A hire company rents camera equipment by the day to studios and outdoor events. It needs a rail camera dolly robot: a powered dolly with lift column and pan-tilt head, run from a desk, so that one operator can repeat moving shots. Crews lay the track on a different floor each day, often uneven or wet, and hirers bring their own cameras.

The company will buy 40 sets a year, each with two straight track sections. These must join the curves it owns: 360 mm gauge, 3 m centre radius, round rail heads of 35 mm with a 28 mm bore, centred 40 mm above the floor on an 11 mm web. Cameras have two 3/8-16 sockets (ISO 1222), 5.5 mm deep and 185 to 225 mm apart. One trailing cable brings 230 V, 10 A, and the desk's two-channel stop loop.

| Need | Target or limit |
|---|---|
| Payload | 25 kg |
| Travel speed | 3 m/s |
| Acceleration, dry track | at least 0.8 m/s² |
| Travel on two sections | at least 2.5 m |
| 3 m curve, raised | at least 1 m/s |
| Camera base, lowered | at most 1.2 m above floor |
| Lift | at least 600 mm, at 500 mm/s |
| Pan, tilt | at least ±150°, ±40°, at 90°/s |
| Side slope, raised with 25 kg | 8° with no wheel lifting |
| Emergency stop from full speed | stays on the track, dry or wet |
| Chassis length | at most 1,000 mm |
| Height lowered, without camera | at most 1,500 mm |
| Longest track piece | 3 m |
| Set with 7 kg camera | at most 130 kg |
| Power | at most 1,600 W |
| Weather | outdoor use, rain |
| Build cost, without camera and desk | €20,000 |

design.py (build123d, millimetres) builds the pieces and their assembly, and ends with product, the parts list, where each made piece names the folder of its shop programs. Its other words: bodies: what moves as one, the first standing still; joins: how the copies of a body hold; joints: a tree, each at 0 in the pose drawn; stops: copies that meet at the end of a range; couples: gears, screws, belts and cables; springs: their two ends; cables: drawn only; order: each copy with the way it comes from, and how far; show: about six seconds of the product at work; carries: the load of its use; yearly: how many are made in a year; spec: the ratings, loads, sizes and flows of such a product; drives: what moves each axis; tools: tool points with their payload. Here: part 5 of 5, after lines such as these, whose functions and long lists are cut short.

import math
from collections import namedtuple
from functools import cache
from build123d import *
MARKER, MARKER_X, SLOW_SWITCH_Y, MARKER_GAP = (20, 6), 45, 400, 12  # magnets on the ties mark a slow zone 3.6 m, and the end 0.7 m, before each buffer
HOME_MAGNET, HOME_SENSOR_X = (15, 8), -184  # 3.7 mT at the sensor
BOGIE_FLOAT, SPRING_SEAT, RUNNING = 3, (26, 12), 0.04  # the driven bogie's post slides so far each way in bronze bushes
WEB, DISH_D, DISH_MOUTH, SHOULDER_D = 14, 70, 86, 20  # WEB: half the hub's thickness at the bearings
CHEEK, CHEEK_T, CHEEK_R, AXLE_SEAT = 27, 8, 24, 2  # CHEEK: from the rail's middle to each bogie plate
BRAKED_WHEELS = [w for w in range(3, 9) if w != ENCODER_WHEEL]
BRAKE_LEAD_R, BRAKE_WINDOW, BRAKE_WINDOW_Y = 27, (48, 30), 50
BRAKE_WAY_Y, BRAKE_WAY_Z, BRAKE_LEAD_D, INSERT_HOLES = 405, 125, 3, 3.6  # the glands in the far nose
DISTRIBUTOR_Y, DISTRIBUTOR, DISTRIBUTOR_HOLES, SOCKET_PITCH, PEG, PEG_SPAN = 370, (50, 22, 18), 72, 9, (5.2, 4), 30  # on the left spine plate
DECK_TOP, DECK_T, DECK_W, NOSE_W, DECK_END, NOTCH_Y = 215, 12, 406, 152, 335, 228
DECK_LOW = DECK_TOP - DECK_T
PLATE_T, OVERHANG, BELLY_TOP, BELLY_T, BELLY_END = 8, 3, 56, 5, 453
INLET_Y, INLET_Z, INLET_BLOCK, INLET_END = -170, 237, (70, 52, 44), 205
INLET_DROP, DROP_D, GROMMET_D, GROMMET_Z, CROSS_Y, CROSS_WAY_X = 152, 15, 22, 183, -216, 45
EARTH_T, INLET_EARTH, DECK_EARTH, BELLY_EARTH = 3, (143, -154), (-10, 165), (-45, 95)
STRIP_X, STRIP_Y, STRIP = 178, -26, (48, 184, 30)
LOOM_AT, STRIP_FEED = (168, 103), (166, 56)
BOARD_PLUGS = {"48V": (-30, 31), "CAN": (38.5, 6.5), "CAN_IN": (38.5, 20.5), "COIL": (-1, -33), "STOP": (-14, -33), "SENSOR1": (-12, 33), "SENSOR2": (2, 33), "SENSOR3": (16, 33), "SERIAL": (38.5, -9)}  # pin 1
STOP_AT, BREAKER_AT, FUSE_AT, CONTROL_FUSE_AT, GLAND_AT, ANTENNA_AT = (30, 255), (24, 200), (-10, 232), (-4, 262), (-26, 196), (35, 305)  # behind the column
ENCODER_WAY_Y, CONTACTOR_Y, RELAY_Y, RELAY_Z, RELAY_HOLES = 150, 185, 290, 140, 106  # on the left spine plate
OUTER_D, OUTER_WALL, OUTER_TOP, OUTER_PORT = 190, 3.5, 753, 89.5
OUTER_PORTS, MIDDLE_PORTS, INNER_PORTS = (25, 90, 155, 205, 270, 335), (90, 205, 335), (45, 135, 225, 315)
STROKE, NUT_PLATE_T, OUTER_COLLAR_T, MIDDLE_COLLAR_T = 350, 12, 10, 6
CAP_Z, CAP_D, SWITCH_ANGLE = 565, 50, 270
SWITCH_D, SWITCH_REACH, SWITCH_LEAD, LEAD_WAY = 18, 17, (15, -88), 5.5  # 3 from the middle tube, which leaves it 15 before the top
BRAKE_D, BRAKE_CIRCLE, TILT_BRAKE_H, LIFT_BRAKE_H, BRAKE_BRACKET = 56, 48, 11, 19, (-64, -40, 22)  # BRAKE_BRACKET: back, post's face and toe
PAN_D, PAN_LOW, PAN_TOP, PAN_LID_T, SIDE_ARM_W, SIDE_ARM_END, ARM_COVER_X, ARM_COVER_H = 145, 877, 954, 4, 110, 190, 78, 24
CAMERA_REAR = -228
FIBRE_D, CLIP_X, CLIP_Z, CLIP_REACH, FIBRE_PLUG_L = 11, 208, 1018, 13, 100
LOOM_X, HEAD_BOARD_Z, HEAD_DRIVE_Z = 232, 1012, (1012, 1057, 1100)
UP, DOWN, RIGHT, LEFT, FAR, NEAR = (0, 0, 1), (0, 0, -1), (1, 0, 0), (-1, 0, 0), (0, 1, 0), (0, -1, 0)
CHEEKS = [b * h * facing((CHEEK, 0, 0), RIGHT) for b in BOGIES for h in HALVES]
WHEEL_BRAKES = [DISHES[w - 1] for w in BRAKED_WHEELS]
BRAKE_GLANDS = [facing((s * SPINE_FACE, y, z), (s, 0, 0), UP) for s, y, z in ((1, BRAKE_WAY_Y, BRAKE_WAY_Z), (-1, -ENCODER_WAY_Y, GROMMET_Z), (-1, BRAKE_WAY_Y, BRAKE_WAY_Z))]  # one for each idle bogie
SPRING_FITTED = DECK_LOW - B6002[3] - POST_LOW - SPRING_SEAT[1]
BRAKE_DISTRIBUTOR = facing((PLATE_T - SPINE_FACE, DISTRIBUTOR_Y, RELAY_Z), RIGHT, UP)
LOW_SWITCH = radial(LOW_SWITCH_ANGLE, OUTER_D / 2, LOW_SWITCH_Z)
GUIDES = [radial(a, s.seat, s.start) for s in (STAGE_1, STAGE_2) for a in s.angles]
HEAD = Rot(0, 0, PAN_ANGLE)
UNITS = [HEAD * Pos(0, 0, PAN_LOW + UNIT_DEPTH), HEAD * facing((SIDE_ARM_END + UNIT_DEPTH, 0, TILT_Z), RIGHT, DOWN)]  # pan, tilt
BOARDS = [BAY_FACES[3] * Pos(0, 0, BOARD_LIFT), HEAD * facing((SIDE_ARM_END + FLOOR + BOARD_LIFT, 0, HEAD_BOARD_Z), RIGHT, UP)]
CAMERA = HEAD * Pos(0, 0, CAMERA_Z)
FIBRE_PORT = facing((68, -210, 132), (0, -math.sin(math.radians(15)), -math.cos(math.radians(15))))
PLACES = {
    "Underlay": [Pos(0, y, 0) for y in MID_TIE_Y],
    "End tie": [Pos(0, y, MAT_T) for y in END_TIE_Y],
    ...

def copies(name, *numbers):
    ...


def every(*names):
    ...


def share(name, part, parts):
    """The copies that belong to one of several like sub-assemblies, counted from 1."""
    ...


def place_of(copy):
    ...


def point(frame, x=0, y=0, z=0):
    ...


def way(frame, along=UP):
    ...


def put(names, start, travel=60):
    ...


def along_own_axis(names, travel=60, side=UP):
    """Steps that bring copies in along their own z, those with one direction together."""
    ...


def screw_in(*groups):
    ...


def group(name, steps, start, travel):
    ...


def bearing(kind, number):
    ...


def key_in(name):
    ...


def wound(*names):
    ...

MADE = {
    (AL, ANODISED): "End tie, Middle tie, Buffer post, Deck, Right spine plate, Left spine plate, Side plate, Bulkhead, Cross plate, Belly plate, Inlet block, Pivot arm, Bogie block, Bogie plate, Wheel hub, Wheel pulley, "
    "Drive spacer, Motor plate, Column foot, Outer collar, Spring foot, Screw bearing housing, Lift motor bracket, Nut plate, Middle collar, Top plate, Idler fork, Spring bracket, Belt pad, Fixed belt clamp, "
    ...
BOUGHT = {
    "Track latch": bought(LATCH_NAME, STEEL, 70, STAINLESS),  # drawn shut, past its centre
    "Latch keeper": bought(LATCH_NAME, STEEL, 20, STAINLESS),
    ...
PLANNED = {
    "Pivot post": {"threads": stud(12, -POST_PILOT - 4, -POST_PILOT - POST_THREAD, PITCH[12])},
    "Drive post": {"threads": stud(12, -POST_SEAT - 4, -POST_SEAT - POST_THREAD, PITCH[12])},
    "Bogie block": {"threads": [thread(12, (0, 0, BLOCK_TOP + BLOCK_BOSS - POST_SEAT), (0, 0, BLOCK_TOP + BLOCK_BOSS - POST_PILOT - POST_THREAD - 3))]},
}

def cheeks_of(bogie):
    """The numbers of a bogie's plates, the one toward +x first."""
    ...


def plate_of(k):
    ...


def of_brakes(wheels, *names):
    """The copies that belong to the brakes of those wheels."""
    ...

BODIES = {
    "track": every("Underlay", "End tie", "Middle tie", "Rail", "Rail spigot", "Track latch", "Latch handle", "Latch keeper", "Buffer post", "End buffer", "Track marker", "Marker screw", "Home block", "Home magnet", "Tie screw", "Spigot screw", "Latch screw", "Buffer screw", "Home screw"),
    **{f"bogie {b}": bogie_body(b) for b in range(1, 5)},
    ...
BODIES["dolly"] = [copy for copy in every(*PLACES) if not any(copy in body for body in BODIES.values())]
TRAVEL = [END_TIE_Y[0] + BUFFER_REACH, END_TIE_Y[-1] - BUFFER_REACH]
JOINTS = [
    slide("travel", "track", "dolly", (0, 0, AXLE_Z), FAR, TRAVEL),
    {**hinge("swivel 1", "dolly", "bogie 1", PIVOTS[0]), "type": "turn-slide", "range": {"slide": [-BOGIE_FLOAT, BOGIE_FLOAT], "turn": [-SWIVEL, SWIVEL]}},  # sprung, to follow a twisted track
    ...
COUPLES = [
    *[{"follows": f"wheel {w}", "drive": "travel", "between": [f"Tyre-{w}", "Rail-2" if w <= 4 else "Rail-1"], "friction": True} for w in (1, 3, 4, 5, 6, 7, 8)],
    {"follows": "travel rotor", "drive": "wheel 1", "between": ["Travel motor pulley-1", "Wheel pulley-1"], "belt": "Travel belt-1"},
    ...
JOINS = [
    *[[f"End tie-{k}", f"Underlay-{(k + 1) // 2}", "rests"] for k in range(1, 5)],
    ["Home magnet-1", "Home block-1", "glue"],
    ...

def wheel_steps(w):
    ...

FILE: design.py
def bogie_steps(b):
    first, *others = cheeks_of(b)
    fit = lambda k: screw_in(share("Cheek screw", k, len(CHEEKS)))
    tighten = lambda k: screw_in(share("Axle screw", k, len(CHEEKS)))
    steps = [{"put": [f"Bogie block-{b}"]}, put([plate_of(first)], RIGHT), *fit(first)]
    steps += [step for w in (2 * b - 1, 2 * b) for step in group(f"wheel {w}", wheel_steps(w), LEFT, 110)] + tighten(first)
    for k in others:
        steps += [put([plate_of(k)], LEFT), *fit(k), *tighten(k), *screw_in(of_brakes((2 * b - 1, 2 * b), "Wheel brake screw"))]
    if b == 1:
        guard = [{"put": ["Belt guard-1"]}, put(copies("Guard insert"), LEFT)]
        motor = [{"put": every("Travel motor stator", "Travel motor rotor")}, key_in("Travel motor key"), put(["Travel motor pulley-1"], RIGHT), *screw_in("Travel pulley screw")]
        drive = [{"put": ["Motor plate-1"]}, *group("travel motor", motor, LEFT, 70), put(copies("Motor nut"), RIGHT), *screw_in("Travel motor screw"), *wound(*copies("Travel belt")), *group("guard", guard, RIGHT, 60), *screw_in("Guard screw")]
        steps += [put(copies("Drive spacer"), LEFT), *group("travel drive", drive, LEFT, 60), *screw_in("Drive axle screw", "Drive plate screw"), put(["Spring seat-1"], UP), put(["Bogie spring-1"], UP)]
    return steps + [put(share("Tread scraper", b, 4), UP), *screw_in(share("Scraper screw", b, 4)), put([f"Rail keeper-{b}"], DOWN), *screw_in(share("Keeper screw", b, 4))]


def pivot_steps(b):
    if b == 1:
        return [{"put": ["Pivot arm-1"]}, put(["Lower post bush-1"], DOWN), put(["Upper post bush-1"], UP)]
    return [{"put": [f"Pivot arm-{b}"]}, put(bearing("Pivot", 2 * b - 3), DOWN), put([f"Pivot spacer-{b - 1}"], UP), put(bearing("Pivot", 2 * b - 2), UP)]


def board_steps(k):
    return [*along_own_axis(share("Board spacer", k, 2), 90), *along_own_axis([f"Controller board-{k}"], 90), *screw_in(share("Board screw", k, 2))]


def guide_steps(stage):
    rails = (2 * stage - 1, 2 * stage)
    return [step for k in rails for step in (put([f"Guide rail-{k}", *share("Guide carriage", k, 4)], way(GUIDES[k - 1])), *screw_in(share("Guide screw", k, 4)), *along_own_axis(share("Carriage shim", k, 4)))]


def fork_steps(k, fork, screws):
    parts = [{"put": [fork]}, put([f"Idler-{k}"], way(place_of(fork))), *along_own_axis([f"Idler pin-{k}"])]
    return [*group(f"fork {k}", parts, way(place_of(fork)), 40), *screw_in(screws)]


def head_drive_steps(k):
    out, at = way(UNITS[k - 1]), lambda name: share(name, k, 2)
    motor = [{"put": at("Head motor stator") + at("Head motor rotor")}, put(at("Head motor plate"), out), *screw_in(at("Head motor screw")), put(at("Head motor pulley"), out), *screw_in([f"Head pulley screw-{2 * k - 1}"])]
    brake = [put(every("Brake body", "Brake disc"), out), *screw_in("Brake screw")] * (k == 2)
    reducer = [{"put": at("Reducer case") + at("Reducer output") + at("Wave generator")}, *brake, put(at("Reducer pulley"), out), *screw_in([f"Head pulley screw-{2 * k}"])]
    return [*along_own_axis(at("Stop pin"), 30, DOWN), *group(f"reducer {k}", reducer, out, 90), *screw_in(at("Reducer screw")), *group(f"head motor {k}", motor, out, 90), *wound(*at("Head belt")), *screw_in(at("Head plate screw"))]


def section_steps(k):
    ties = [*share("End tie", k, 2), f"Middle tie-{k}"]
    buffer = [put([f"Buffer post-{k}"], UP), *screw_in(share("Buffer screw", k, 2)), *along_own_axis([f"End buffer-{k}"], 250, DOWN), put(share("Track marker", k, 2), UP), *screw_in(share("Marker screw", k, 2))]
    first = [{"put": ties[:1]}, put(share("Rail", k, 2), UP), put(ties[1:], DOWN), *screw_in(share("Tie screw", k, 2)), *buffer]
    return first + [put(["Home block-1"], LEFT), *screw_in("Home screw"), put(["Home magnet-1"], UP), put(copies("Rail spigot"), FAR, 80), *screw_in("Spigot screw")] * (k == 1)


HEAD_RIGHT = way(HEAD, RIGHT)
INNER_STEPS = [{"put": ["Inner tube-1"]}, *guide_steps(2)]
# The belts are laid in, clamped and tensioned on the bench, while both ends and the whole outside of the middle tube lie open
STAGE_STEPS = [
    {"put": ["Middle tube-1"]}, *guide_steps(1), *group("inner stage", INNER_STEPS, UP, 600), *screw_in("Inner carriage screw"),
    put(["Outer wiper-1"], UP, 100), put(copies("Collar washer")[: len(OUTER_PORTS)], UP, 100), put(["Outer collar-1"], UP, 100),
    put(share("Belt pad", 2, 2), DOWN, 170), put(copies("Inner belt clamp"), DOWN, 170),
    *[step for k in (1, 2) for step in fork_steps(k, f"Idler fork-{k}", share("Fork screw", k, 2))],
    *[step for k in (1, 2) for step in fork_steps(k + 2, f"Spring bracket-{k}", share("Spring bracket screw", k, 2))],
    *wound(*copies("Staging belt")), *screw_in("Inner clamp screw"), put(copies("Fixed belt clamp"), FAR), *along_own_axis(share("Belt pad", 1, 2), 30, DOWN), *screw_in("Pad screw"),
    put(["Middle wiper-1"], UP), put(copies("Collar washer")[len(OUTER_PORTS) :], UP), put(["Middle collar-1"], UP), *screw_in("Middle collar screw", "Jack screw"),
    *group("ball screw", [{"put": every("Ball screw", "Ball nut")}, put(["Nut plate-1"], DOWN, 100), *screw_in("Ball nut screw")], DOWN, 430), *screw_in("Nut plate screw"),
]
HOUSING_STEPS = [{"put": ["Screw bearing housing-1"]}, put(bearing("Screw", 1), DOWN), put(bearing("Screw", 2), UP)]
LIFT_MOTOR_STEPS = [{"put": every("Lift motor stator", "Lift motor rotor")}, key_in("Lift motor key"), put(["Lift motor pulley-1"], UP), *screw_in(["Lift pulley screw-1"]), put(["Lift motor bracket-1"], UP), *screw_in("Lift motor screw")]
LIFT_BRAKE_STEPS = [{"put": ["Brake bracket-1"]}, put(every("Lift brake body", "Lift brake disc"), DOWN), *screw_in("Lift brake screw")]
COLUMN_STEPS = [
    {"put": ["Column foot-1"]}, put(copies("Lift buffer"), UP), put(copies("Spring foot"), UP), *screw_in("Spring foot screw"),
    put(["Outer tube-1"], UP), *screw_in("Outer tube screw"), *along_own_axis(every("Handle", "Upper limit switch", "Lower limit switch")), *screw_in("Handle screw"), *along_own_axis(copies("Blanking plug")),
    *group("stages", STAGE_STEPS, UP, 620), *screw_in("Outer carriage screw", "Fixed clamp screw", "Lift stop screw", "Outer collar screw"),
    *group("screw bearings", HOUSING_STEPS, DOWN, 80), put(["Lock nut-1"], DOWN), *screw_in("Housing screw"), key_in("Screw key"), put(["Screw pulley-1"], DOWN), *screw_in(["Lift pulley screw-2"]),
    *group("lift motor", LIFT_MOTOR_STEPS, DOWN, 60), *wound("Lift belt-1"), *screw_in("Bracket screw"), *group("lift brake", LIFT_BRAKE_STEPS, DOWN, 20), *screw_in("Brake bracket screw"),
    put(["Top plate-1"], UP), *screw_in("Top plate screw"),
    put(["Gas spring rod-1", "Gas spring tube-1"], RIGHT), put(["Gas spring rod-2", "Gas spring tube-2"], LEFT), *screw_in("Spring screw"),
]
CRADLE_STEPS = [{"put": ["Cradle upright-1"]}, put(["Cradle shelf-1"], way(HEAD, LEFT)), *screw_in("Shelf screw"), put(copies("Cradle gusset"), UP), *screw_in("Gusset screw", "Gusset foot screw"),
                put(["Camera plate-1"], way(HEAD, NEAR), 180), *screw_in("Safety catch", "Clamp lever")]
COVER_STEPS = [{"put": ["Tilt cover-1"]}, *along_own_axis(every("Head servo drive", "Lens interface")), *screw_in("Head drive screw")]
HEAD_STEPS = [
    {"put": ["Pan housing-1"]}, *head_drive_steps(1), put(["Pan base-1"], DOWN), *screw_in("Pan output screw"), put(copies("Arm dowel"), HEAD_RIGHT), put(["Tilt housing-1"], HEAD_RIGHT), *screw_in("Side arm screw"),
    *head_drive_steps(2), *board_steps(2), *along_own_axis(["Connector panel-1"]), *screw_in("Panel screw"), *along_own_axis(["Cable clip-1"]), *screw_in("Clip screw"), *along_own_axis(copies("Panel socket") + ["Loom connector-2"]),
    put(["Pan lid-1"], UP), put(["Arm cover-1"], UP), *screw_in("Pan lid screw", "Arm cover screw"), *group("tilt cover", COVER_STEPS, HEAD_RIGHT, 40), *screw_in("Tilt cover screw"),
]
BELLY_STEPS = [{"put": ["Belly plate-1"]}, put(every("Power supply", "Braking resistor") + ["Earth terminal-1"], UP), *screw_in("Supply screw", "Resistor screw, thread lock", ["Earth screw-1"], "Track switch")]
LEFT_SPINE_STEPS = [{"put": ["Left spine plate-1"]}, put(["Contactor-2", "Safety relay-1", "Brake distributor-1"], RIGHT), *screw_in("Relay screw, thread lock", ["Cable gland-2", *copies("Brake gland", 2, 3)])]
BULKHEAD_STEPS = [
    [{"put": ["Bulkhead-1"]}, *along_own_axis(copies("Servo drive")), *screw_in("Servo drive screw")],
    [{"put": ["Bulkhead-2"]}, *along_own_axis(["Contactor-1", "Radio modem-1"]), *screw_in("Bay unit screw, thread lock"), *board_steps(1)],
]
DOLLY_STEPS = [
    {"put": ["Deck-1"]}, *along_own_axis(every("Deck dowel", "Seam seal")), put(["Right spine plate-1"], DOWN), *group("left spine", LEFT_SPINE_STEPS, DOWN, 60), put(["Grommet-1"], RIGHT, 20), *screw_in(["Brake gland-1"]),
    *group("cross plate", [{"put": ["Cross plate-1"]}, put(copies("Grommet", 2, 3), NEAR, 20)], DOWN, 160),
    *[step for k in (1, 2) for step in group(f"bulkhead {k}", BULKHEAD_STEPS[k - 1], DOWN, 150)], put(copies("Side plate"), DOWN, 150), *screw_in("Deck screw", "Bulkhead screw", "Cross plate screw"),
    *[step for b in range(1, 5) for step in group(f"pivot {b}", pivot_steps(b), DOWN, 150)], *screw_in("Arm screw"),
    put(["Inlet block-1"], UP), *screw_in("Inlet screw"), put(copies("Earth terminal", 2, 3), DOWN), *screw_in(copies("Earth screw", 2, 3)),
    *[step for b, post in enumerate(every("Drive post", "Pivot post"), 1) for step in (*group(f"bogie {b}", bogie_steps(b), DOWN, 150), put([f"Pivot collar-{b}"], UP), put([post], UP, 130))],
    put(["Socket strip-1"], UP), *screw_in("Strip screw"), *along_own_axis(every("Side connector", "Mains plug", "Emergency stop button", "Breaker switch", "Loom fuse", "Control fuse", "Antenna") + ["Loom connector-1", "Cable gland-1"]),
    put(["Stop contact block-1"], DOWN), *screw_in("Breaker screw"),
    *group("column", COLUMN_STEPS, UP, 300), *screw_in("Column screw"),
    put(["Bay tray-1"], DOWN, 150), *group("left tray", [{"put": ["Bay tray-2"]}, put(["Home sensor-1"], UP)], DOWN, 150), *screw_in("Tray screw, thread lock"),
    *group("belly", BELLY_STEPS, DOWN, 60), *screw_in("Belly screw"), put(["Hood-1"], FAR), put(["Hood-2"], NEAR), *screw_in("Hood screw"),
    *group("head", HEAD_STEPS, UP, 60), *screw_in("Head screw"), *group("cradle", CRADLE_STEPS, way(HEAD, LEFT), 40), *screw_in("Tilt output screw"),
]
# The dolly is rolled on at the first section's open end, its brakes released
ORDER = [
    {"put": copies("Underlay", 1)}, *group("section 1", section_steps(1), UP, 60), *group("dolly", DOLLY_STEPS, FAR, 1750),
    put(copies("Underlay", 2), FAR), *group("section 2", section_steps(2), FAR, 80),
    *[put([f"Track latch-{k}", f"Latch handle-{k}", f"Latch keeper-{k}"], UP) for k in (1, 2)], *screw_in("Latch screw"),
    put(every("Camera", "Fibre plug"), UP, 300), *screw_in("Camera screw"),
]


def cable(d, finish, *runs):
    """runs: (body, frame, points). Each point heads from its neighbour before to the one after."""
    stops = [(body, Vector(point(frame, *p))) for body, frame, points in runs for p in points]
    near = [(stops[max(k - 1, 0)][1], here, stops[min(k + 1, len(stops) - 1)][1]) for k, (_, here) in enumerate(stops)]
    heads = [sum((v.normalized() for v in (here - a, b - here) if v.length), Vector()).normalized() for a, here, b in near]
    return {"d": d, "finish": finish, "through": [[body, list(here), [round(v, 3) for v in head]] for (body, here), head in zip(stops, heads)]}


def in_dolly(d, finish, *points):
    return cable(d, finish, ("dolly", Pos(), points))


def in_head(d, finish, *points):
    return cable(d, finish, ("head", HEAD, points))


def from_board(k, plug, d, finish, *points):
    """A lead from a plug of the dolly's (0) or the head's (1) board."""
    body, frame = (("dolly", Pos()), ("head", HEAD))[k]
    return cable(d, finish, (body, BOARDS[k], [(*BOARD_PLUGS[plug], z) for z in (6, 20)]), (body, frame, points))


def from_brake(wheel, aside, socket, outside, inside):
    """A wheel brake's lead: through the plate's window, in a slack bow to its bogie's gland, and on to a socket of the distributor; aside: its hole in the gland's insert."""
    brake, bogie, hole = WHEEL_BRAKES[BRAKED_WHEELS.index(wheel)], (wheel + 1) // 2, aside * INSERT_HOLES / 2
    return cable(BRAKE_LEAD_D, RUBBER, (f"bogie {bogie}", brake, [(BRAKE_LEAD_R, 0, CHEEK - WEB + z) for z in (0, CHEEK_T + 4)]), ("dolly", Pos(), outside), ("dolly", BRAKE_GLANDS[bogie - 2], [(hole, 0, z) for z in (36, 24, -6, -14)]),
                 ("dolly", Pos(hole, 0, hole), inside), ("dolly", BRAKE_DISTRIBUTOR, [(socket * SOCKET_PITCH, 0, DISTRIBUTOR[2] + z) for z in (14, 0)]))


# Supply rails
#   230 V 10 A   trailing cable, from a socket with a residual-current breaker - side connector - breaker switch - power supply and socket strip
#   earth        side connector - studs of their own on inlet block, deck and belly plate - power supply and socket strip; the frame's threads and countersinks are left bare
#   48 V 33 A    power supply - second contactor - first contactor - lift drive - travel drive (with braking resistor), and back: 6 mm2, red and black
#   48 V 10 A    first contactor - loom fuse - loom - pan and tilt drives and head board
#   48 V 2 A     power supply - control fuse - safety relay - dolly board, which stay awake after a stop; the leads ahead of all three fuses are 6 mm2
#   48 V 2 A     link between the two contactors, which a coasting motor can't feed after a stop - brake distributor with its fuse - five wheel brakes (0.83 A), and back to the power supply
#   12 V 0.5 A   on each board: both contactor coils, modem, wheel encoder, limit switches and home sensor (0.43 A); tilt brake and lens interface (0.44 A)
# Loads
#   travel motor, brake and encoder: servo drive 1, by a lead of 4 x 2.5 mm2 and a signal lead, with slack for the swivel; the position is counted on an idle wheel, so that slip doesn't lose it
#   slow switches: limit inputs of servo drive 1, which then holds 1.5 m/s toward that end; if the wheel encoder reads more there, 3.6 m before the buffer or nearer, the dolly board drops both contactors
#   wheel brakes: sockets of the brake distributor, each by a lead of 2 x 0.25 mm2 with slack for the swivel, its plug fitted behind the gland; released while the contactors are in
#   lift motor and encoder, and the brake on the screw: servo drive 2; upper and lower limit switch, home sensor: inputs of the dolly board
#   pan and tilt motors with encoders: head servo drives 1 and 2; tilt brake: switched output of the head board
#   stop loop, two channels: safety relay - end switch - deck button - side connector - trailing cable - the desk's stop button; the desk, with its reset and its key to back off an end, is left out
#   each contactor's coil: switched output of the dolly board, through a contact of the safety relay, which watches both mirror contacts; at a stop all four drives lose power, and the travel, lift, tilt and wheel brakes fall in
#   commands: desk - trailing cable - side connector - modem - dolly board; the radio only stands by
#   CAN: wheel encoder - dolly board - servo drives - loom - pale patch lead - head board - head drives
#   The bus enters each board by CAN_IN (0 V, CANL, CANH, 12 V) and leaves by CAN; the wheel encoder's lead has all four cores, the head's leaves the 12 V pin empty
#   camera: its hybrid fibre lead (SMPTE 311M) brings its own supply and runs unbroken: clip on the head - loom's sleeve - beside the trailing cable; lens: control lead from the lens interface
#   The loom is 1.7 m long: 1.45 are needed at full lift and pan, and the rest keeps its bends wide when its connectors stand one over the other; its points don't pay out as it rises
#   The two plugs feed the hirer's accessories; their leads end where they enter the loom's sleeve
RUBBER, PALE, RED, SIGNAL, EARTH, MOTOR_LEAD = "black rubber", "#c9ccd0 plastic", "#b5281e plastic", "#6b7078 plastic", "#7fae2c plastic", "#d9731f plastic"
THROUGH_GROMMET, THROUGH_CROSS_PLATE, RELAY_FACE, SWITCH_TOP = (120, 84, 64, 54), (20, 0, -12), -42, BELLY_TOP + 20
ALONG_BELLY = [(-42, -140, 173), (-40, -112, 110), (-33, -60, 74), (-28, -20, 68), (-18, 22, 68), (26, 90, 68), (33, 130, 68), (33, 270, 68), (33, 310, 72), (26, 356, 116), (0, DISTRIBUTOR_Y, 150)]
CABLES = [
    cable(14, RUBBER, ("dolly", Pos(), [(310, -146, INLET_Z), (312, -90, 228), (350, 80, 110), (430, 420, 9)]), ("track", Pos(), [(480, 3900, 9), (490, 4300, 9)])),
    cable(46, "#17191d fabric", ("head", HEAD, [(LOOM_X, 0, PAN_LOW - 40), (LOOM_X, 0, 780)]), ("middle stage", Pos(), [(150, -240, 640), (90, -395, 512)]),
          ("dolly", Pos(), [(68, -430, 380), (75, -394, 284), (114, -310, 240), (160, -220, 270), (180, -172, 360), (174, -166, 464), (172, -104, 548), (190, -4, 568), (214, 84, 520), (220, 116, 420), (176, 104, 305), (*LOOM_AT, DECK_TOP + 40)])),
    in_dolly(6, RUBBER, (STRIP_X, STRIP_Y, 285), (STRIP_X + 2, STRIP_Y + 4, 305), (196, 40, 335), (208, 98, 350)),
    in_dolly(6, RUBBER, (STRIP_X, STRIP_Y + 60, 285), (STRIP_X - 3, STRIP_Y + 64, 320), (184, 70, 345), (200, 100, 340)),
    cable(FIBRE_D, RUBBER, ("cradle", CAMERA * FIBRE_PORT, [(0, 0, FIBRE_PLUG_L), (0, 0, 150)]),
          ("head", HEAD, [(22, -250, 900), (45, -215, 770), (105, -165, 745), (152, -125, 850), (166, -74, 955), (CLIP_X, -67, CLIP_Z - CLIP_REACH), (250, -74, 955), (246, -68, 870), (LOOM_X + 2, -16, 790)])),
    cable(FIBRE_D, RUBBER, ("dolly", Pos(), [(176, -192, 304), (260, -130, 288), (318, -60, 232), (363, 80, 110), (443, 420, 7.5)]), ("track", Pos(), [(493, 3900, 7.5), (503, 4300, 7.5)])),
    cable(6, RUBBER, ("cradle", CAMERA, [(-6, CAMERA_REAR - 5, 46), (-6, CAMERA_REAR - 25, 35), (0, CAMERA_REAR - 35, -40)]), ("head", HEAD, [(15, -245, 890), (45, -215, 745), (115, -165, 722), (185, -140, 860), (225, -135, 1020), (248, -108, 1084), (252, -88, 1088)])),
    in_head(5, PALE, (252, -88, 1012), (255, -108, 1008), (335, -115, 950), (305, -125, 874), (235, -135, 900), (205, -140, 990), (232, -125, 1046), (252, -102, 1052), (252, -88, 1052)),
    in_dolly(6, RUBBER, (191, INLET_Y - 2, INLET_Z), (172, INLET_Y - 3, INLET_Z + 4), (156, INLET_Y - 3, 234), (INLET_DROP, INLET_Y - 3, 220), (INLET_DROP - 1, INLET_Y - 3, 201), *[(x, INLET_Y - 2.4, GROMMET_Z) for x in THROUGH_GROMMET], (42, -140, 178), (54, -60, 150), (54, 110, 140), (44, 180, 142), (38, 200, 160), (38, 200, 173)),
    in_dolly(4, RUBBER, (191, INLET_Y + 4, INLET_Z), (172, INLET_Y + 4, INLET_Z + 4), (156, INLET_Y + 4, 234), (INLET_DROP, INLET_Y + 4, 220), (INLET_DROP - 1, INLET_Y + 4, 201), *[(x, INLET_Y + 2.6, GROMMET_Z + 1.9) for x in THROUGH_GROMMET], (52, -140, 188), (58, -60, 186), (58, 100, 186), (56, 215, 156), (20, 280, 140), (-22, RELAY_Y, RELAY_Z), (RELAY_FACE, RELAY_Y, RELAY_Z)),
    in_dolly(3, SIGNAL, (191, INLET_Y, INLET_Z + 6), (168, INLET_Y, INLET_Z + 8), (151, INLET_Y, 238), (INLET_DROP - 5, INLET_Y + 1, 220), (INLET_DROP - 5, INLET_Y + 1, 202), *[(x, INLET_Y - 1, GROMMET_Z + 5) for x in THROUGH_GROMMET], (30, -150, 180), (-30, -90, 160), (-52, -30, 160), (-54, 15, 165), (-68, 34, 168), (-95, 28, 168), (-108.5, 18, 168)),

    in_dolly(3, EARTH, (191, INLET_Y, INLET_Z - 6), (168, INLET_Y, INLET_Z - 4), (157, INLET_Y, 227), (INLET_DROP + 4, INLET_Y, 215), (INLET_DROP + 4, INLET_Y + 1, 199), (151, -160, 191), (144, -155, 197), (*INLET_EARTH, DECK_TOP - 7)),
    in_dolly(3, EARTH, (*INLET_EARTH, DECK_TOP - 7), (141, -155, 194), *[(x, INLET_Y + 2.2, GROMMET_Z - 2.9) for x in THROUGH_GROMMET], (30, -140, 180), (-30, -90, 172), (-56, -30, 186), (-56, 100, 186), (-30, 150, 190), (DECK_EARTH[0] - 2, DECK_EARTH[1] - 4, DECK_LOW - EARTH_T)),
    in_dolly(3, EARTH, (DECK_EARTH[0] - 4, DECK_EARTH[1], DECK_LOW - EARTH_T), (-36, 155, 180), (-56, 110, 130), (-56, 90, 80), (BELLY_EARTH[0] - 4, BELLY_EARTH[1], BELLY_TOP + EARTH_T)),
    in_dolly(6, RUBBER, (10, 200, 173), (10, 196, 152), (9, 162, 120), (8, 156, 97)),
    in_dolly(6, RUBBER, (22, 200, 173), (24, 192, 156), (34, 160, 152), (52, 105, 162), (70, 58, 165), (120, 54, 168), (158, 54, 186), *[(STRIP_FEED[0], STRIP_FEED[1] - 2, z) for z in (202, DECK_TOP)]),
    in_dolly(3, EARTH, (DECK_EARTH[0] + 4, DECK_EARTH[1], DECK_LOW - EARTH_T), (10, 150, 188), (52, 110, 174), (70, 66, 174), (120, 60, 177), (156, 59, 190), *[(STRIP_FEED[0], STRIP_FEED[1] + 3, z) for z in (202, DECK_TOP)]),
    in_dolly(3, EARTH, (-36, 120, 75), (-38, 110, 74), (-44, 102, 66), (BELLY_EARTH[0], BELLY_EARTH[1] + 4, BELLY_TOP + EARTH_T)),
    in_dolly(5, RED, (-6, 140, 97), (-4, 146, 116), (-4, 164, 128), (-21, 172, 128)),
    in_dolly(5, RED, (-34, 162, 128), (-36, 136, 126), (-48, 92, 122), (-68, 62, 112), (-100, 72, 109), (-126, 66, 109), (-130, 48, 109)),
    in_dolly(5, RUBBER, (4, 130, 97), (10, 124, 114), (36, 100, 116), (62, 62, 102), (100, 60, 96), (134, 52, 96), (138, 30, 96)),
    in_dolly(5, RED, (-109.5, 30, 118), (-85, 36, 122), (-58, 62, 135), (-30, 105, 138), (30, 105, 128), (62, 64, 112), (100, 62, 105), (122, 52, 105), (126, 30, 105)),
    *[in_dolly(5, colour, (95, 22, z), (72, 30, z), (48, 0, z), (72, -30, z), (95, -22, z)) for colour, z in ((RED, 120), (RUBBER, 111))],
    in_dolly(4, RUBBER, (95, -20, 100), (66, -40, 98), (25, -72, 92), (4, -100, 88), (0, -112, 74)),
    cable(10, MOTOR_LEAD, ("dolly", Pos(), [(130, -30, 140), (116, -56, 140), (70, -58, 135), (38, -120, 150), *[(CROSS_WAY_X - 3, CROSS_Y + y, GROMMET_Z) for y in THROUGH_CROSS_PLATE]]), ("bogie 1", Pos(), [(42, -262, 185), (32, -282, 184), (18, -286, 182)])),
    cable(6, SIGNAL, ("dolly", Pos(), [(130, -30, 156), (116, -58, 156), (72, -66, 160), (50, -120, 164), *[(CROSS_WAY_X + 5, CROSS_Y + y, GROMMET_Z) for y in THROUGH_CROSS_PLATE]]), ("bogie 1", Pos(), [(51, -268, 184), (38, -292, 183), (18, -296, 182)])),
    in_dolly(9, MOTOR_LEAD, (110, 30, 134), (100, 52, 134), (70, 58, 132), (41, 58, 130)),
    in_dolly(3, RED, (95, 20, 150), (70, 26, 152), (45, 10, 162), (BRAKE_D / 2, 0, 165)),
    in_dolly(4, SIGNAL, (0, 0, SWITCH_TOP), (-6, 0, 90), (-36, 18, 100), (-42, 90, 106), (-30, 180, 108), (-24, 250, 114), (RELAY_FACE, 262, 116)),
    in_dolly(4, SIGNAL, *[(MARKER_X, SLOW_SWITCH_Y, z) for z in (SWITCH_TOP, 86)], (50, 370, 98), (54, 120, 76), (54, -10, 78), (70, -50, 91), (104, -50, 92), (112, -30, 92)),
    in_dolly(4, SIGNAL, *[(-MARKER_X, -SLOW_SWITCH_Y, z) for z in (SWITCH_TOP, 110)], (-56, -350, 180), (-56, -280, 190), *[(-CROSS_WAY_X - 4, CROSS_Y + y, GROMMET_Z + 2) for y in THROUGH_CROSS_PLATE[::-1]], (-20, -130, 130), (40, -70, 108), (70, -58, 106), (112, -52, 104), (122, -30, 104)),
    cable(5, SIGNAL, ("bogie 4", PLACES["Wheel encoder"][0], [(-29, 0, 8), (-29, 0, 24)]), ("dolly", Pos(), [(-122, 154, 150), *[(x, ENCODER_WAY_Y, GROMMET_Z) for x in (-104, -82, -60)], (-50, 120, 172), (-55, 20, 172), (-68, -40, 160), (-86, -44, 155)]), ("dolly", BOARDS[0], [(*BOARD_PLUGS["CAN_IN"], z) for z in (20, 6)])),
    from_brake(3, -1, -1, [(126, 240, 103), (122, 320, 94), (124, 388, 114)], [(10, 388, 130)]),
    from_brake(4, 1, 0, [(126, 366, 120), (124, 390, 136)], [(10, 388, 130)]),
    from_brake(5, 1, 2, [(-126, -340, 104), (-124, -260, 110), (-126, -170, 174)], ALONG_BELLY),
    from_brake(6, -1, 1, [(-126, -204, 106), (-124, -160, 134), (-123, -151, 168)], ALONG_BELLY),
    from_brake(8, 1, -2, [(-126, 366, 120), (-124, 390, 136)], [(-33, BRAKE_WAY_Y, BRAKE_WAY_Z), (-16, 388, 122)]),
    in_dolly(5, RED, (-28, 162, 128), (-26, 138, 128), (-6, 122, 126), (15, 140, 128), (16, 235, 124), (8, 320, 118), (-22, 358, 118), (-47, DISTRIBUTOR_Y - 7, 119)),
    in_dolly(3, RUBBER, (-52, 398, 97), (-52, 395, 110), (-52, DISTRIBUTOR_Y + DISTRIBUTOR[1] / 2, 119)),
    in_dolly(5, SIGNAL, (150, 30, 150), (156, 60, 152), (171, 98, 178), (LOOM_AT[0] + 4, LOOM_AT[1], DECK_TOP - 8)),
    in_dolly(5, RED, (-109.5, 36, 104), (-85, 44, 112), (-58, 66, 124), (-20, 135, 146), (-10, 215, 158), (FUSE_AT[0] - 2, FUSE_AT[1], DECK_TOP - 34)),
    in_dolly(5, RED, (FUSE_AT[0] + 2, FUSE_AT[1], DECK_TOP - 34), (-4, 214, 164), (0, 175, 162), (40, 125, 158), (58, 72, 156), (80, 62, 156), (130, 76, 160), (164, 104, 180), (LOOM_AT[0], LOOM_AT[1] + 5, DECK_TOP - 8)),
    in_dolly(5, RED, (CONTROL_FUSE_AT[0] + 2, CONTROL_FUSE_AT[1], 97), (CONTROL_FUSE_AT[0] + 2, CONTROL_FUSE_AT[1], DECK_TOP - 34)),
    in_dolly(3, RED, (CONTROL_FUSE_AT[0] - 2, CONTROL_FUSE_AT[1], DECK_TOP - 34), (-14, 262, 166), (RELAY_FACE, 262, 162)),
    in_dolly(3, RUBBER, (-20, 320, 97), (-26, 320, 112), (RELAY_FACE, 320, 116)),
    from_board(0, "48V", 5, RED, (-150, -58, 155), (-110, -64, 125), (-68, -58, 102), (-52, -20, 95), (-52, 80, 100), (-52, 130, 110), (-52, 242, 112)),
    from_board(0, "CAN", 5, SIGNAL, (-84, -48, 146), (-62, -52, 152), (0, -40, 150), (66, -48, 168), (112, -48, 170), (124, -30, 170)),
    in_dolly(5, SIGNAL, (95, -22, 165), (70, -28, 162), (52, 0, 160), (70, 28, 162), (95, 22, 165)),
    from_board(0, "STOP", 4, SIGNAL, (-135, -54, 106), (-68, -46, 112), (-56, -10, 130), (-54, 30, 150), (-48, 110, 160), (-48, 160, 167), (-48, 242, 168)),
    in_dolly(4, SIGNAL, (*STOP_AT, 165), (24, 258, 152), (-10, 274, 150), (RELAY_FACE, 276, 152)),
    in_dolly(4, SIGNAL, (-50, 208, 154), (-50, 242, 154)),
    in_dolly(4, SIGNAL, (-142, 48, 122), (-136, 64, 128), (-100, 66, 140), (-68, 62, 146), (-56, 110, 154), (-56, 160, 166), (-56, 242, 168)),
    from_board(0, "COIL", 4, SIGNAL, (-120, -44, 98), (-68, -32, 96), (-58, 0, 108), (-68, 44, 126), (-100, 62, 126), (-116, 60, 122), (-118, 48, 120)),
    from_board(0, "SERIAL", 3, SIGNAL, (-84, -42, 128), (-66, -34, 136), (-56, 0, 146), (-68, 30, 152), (-108.5, 18, 157)),
    in_dolly(3, RUBBER, (-125, 26, 165), (-115, 50, 170), (-68, 68, 175), (-50, 120, 186), (-44, 200, 190), (-20, 290, 184), (30, 304, 188), (*ANTENNA_AT, DECK_LOW)),
    from_board(0, "SENSOR3", 3, SIGNAL, (-104, -52, 168), (-66, -66, 170), (0, -80, 178), *[(*SWITCH_LEAD, z) for z in (200, 212, 235, 260, 400, 540, CAP_Z - 6)], (SWITCH_LEAD[0], -91, CAP_Z), (SWITCH_LEAD[0], -OUTER_D / 2, CAP_Z)),
    from_board(0, "SENSOR2", 4, SIGNAL, (-116, -54, 162), (-66, -56, 164), (-58, 0, 178), (-52, 110, 180), (-30, 180, 184), *[(*GLAND_AT, z) for z in (202, 222, 242)], (-40, 180, 264), (-64, 128, 258), tuple(point(LOW_SWITCH, z=32)), tuple(point(LOW_SWITCH, z=20))),
    from_board(0, "SENSOR1", 3, SIGNAL, (-156, -48, 148), (-180, -48, 100), (HOME_SENSOR_X, -48, 72)),
    in_head(7, RUBBER, (LOOM_X + 5, 0, PAN_LOW + 8), (LOOM_X + 6, 0, 920), (250, 0, 960), (268, 0, 980), (272, 0, 993)),
    from_board(1, "48V", 5, SIGNAL, (232, -24, 960), (LOOM_X - 5, -4, 920), (LOOM_X - 5, 0, PAN_LOW + 8)),
    in_head(5, MOTOR_LEAD, (263, 20, 1005), (245, 22, 985), (226, 12, 930), (205, 0, PAN_LOW + 33), (170, 0, PAN_LOW + 33), (145, 0, PAN_LOW + 33)),
    in_head(5, MOTOR_LEAD, (263, 20, 1057), (245, 20, 1060), (220, 12, 1082), (214, 4, 1105)),
    in_head(4, SIGNAL, (263, -12, 1050), (250, -12, 1044), (244, -12, 1034), (250, -12, 1024), (263, -12, 1018)),
    from_board(1, "CAN", 4, SIGNAL, (240, -4, 1030), (250, 0, 1010), (263, 0, 1005)),
    from_board(1, "CAN_IN", 4, SIGNAL, (238, -22, 1052), (250, -38, 1052), (252, -49, 1052)),
    cable(2, RED, ("head", BOARDS[1] * Pos(BOARD_PLUGS["STOP"]), [(0, 0, 6), (-4, 0, 18), (2, 0, 25), (8, 0, 18), (4, 0, 6)])),
    from_board(1, "COIL", 3, RED, (238, 36, 1030), (246, 40, 1062), (254, 42, 1100), (256, 42, 1175), (240, 36, 1222), (235, 22, 1232.5)),
    from_board(1, "SERIAL", 3, SIGNAL, (240, -4, 1070), (256, -16, 1090), (267, -16, 1092)),
    in_head(4, SIGNAL, (252, -49, 1012), (252, -42, 1008), (250, -34, 985), (244, -14, 930), (LOOM_X + 2, -4, PAN_LOW + 8)),
    in_head(3, SIGNAL, (267, -26, 1100), (256, -30, 1096), (252, -40, 1089), (252, -49, 1088)),
]

product = {
    "name": "Rail camera dolly robot",
    "yearly": 40,
    "pieces": {
        **{name: {"folder": name.lower().replace(" ", "_"), "material": material, "finish": finish, **PLANNED.get(name, {})} for (material, finish), names in MADE.items() for name in names.split(", ")},
        **BOUGHT,
    },
    "bodies": BODIES,
    "joins": JOINS,
    "joints": JOINTS,
    "couples": COUPLES,
    "stops": [
        {"joint": "travel", "at": TRAVEL[0], "between": ["Belly plate-1", "End buffer-1"]},
        {"joint": "travel", "at": TRAVEL[1], "between": ["Belly plate-1", "End buffer-2"]},
        {"joint": "swivel 1.slide", "at": -BOGIE_FLOAT, "between": ["Pivot collar-1", "Upper post bush-1"]},
        {"joint": "swivel 1.slide", "at": BOGIE_FLOAT, "between": ["Bogie block-1", "Pivot arm-1"]},
        {"joint": "lift", "at": 0, "between": ["Nut plate-1", "Lift buffer-1"]},
        {"joint": "lift", "at": STROKE, "between": ["Nut plate-1", "Lift stop screw-1"]},
    ],
    "springs": [{"copy": "Bogie spring-1", "from": ["bogie 1", point(PLACES["Bogie spring"][0])], "to": ["dolly", point(PLACES["Bogie spring"][0], z=SPRING_FITTED)]}],
    "drives": [
        {"joint": "travel", "by": ["Travel motor stator-1", "Travel motor rotor-1"], "rated": 147, "peak": 440, "speed": 3000, "brake": True},  # what motor and belts give; the current limit is set to the tyres' grip, 150 N dry and 60 N wet, and the speed limit to 1500 until magnets can mark straight track; at a stop the five wheel brakes join the motor's
        {"joint": "lift", "by": ["Lift motor stator-1", "Lift motor rotor-1"], "rated": 1400, "peak": 4200, "speed": 250, "brake": True},  # at the middle stage, without the 500 N of the gas springs; the head goes twice as fast
        {"joint": "pan", "by": ["Head motor stator-1", "Head motor rotor-1"], "rated": 40, "peak": 82, "speed": 90, "brake": False},
        {"joint": "tilt", "by": ["Head motor stator-2", "Head motor rotor-2"], "rated": 40, "peak": 82, "speed": 90, "brake": True},
    ],
    "tools": [{"on": "Camera plate-1", "at": point(CAMERA), "payload_kg": 25}],
    "carries": [{"on": ["Camera plate-1"], "newtons": 245}],
    "cables": CABLES,
    "order": ORDER,
    "show": [
        {"move": {"travel": 800, "lift": STROKE, "pan": -40, "tilt": -20}, "seconds": 2.4},
        {"move": {"travel": 1300, "lift": STROKE / 2, "pan": 60, "tilt": 25}, "seconds": 1.8},
        {"move": {"travel": 600, "lift": 0, "pan": 0, "tilt": 0}, "seconds": 2.2},
    ],
    # Fully raised, in the worst pose, the wheels of one side lift onto the keepers at 10.5 degrees with 25 kg, and at 13.6 with this camera; raised, it takes a 3 m curve at 1.5 m/s at most.
    "spec": {"grams": 105400, "volts": 230, "watts": 1600, "use": "outdoor"},
}
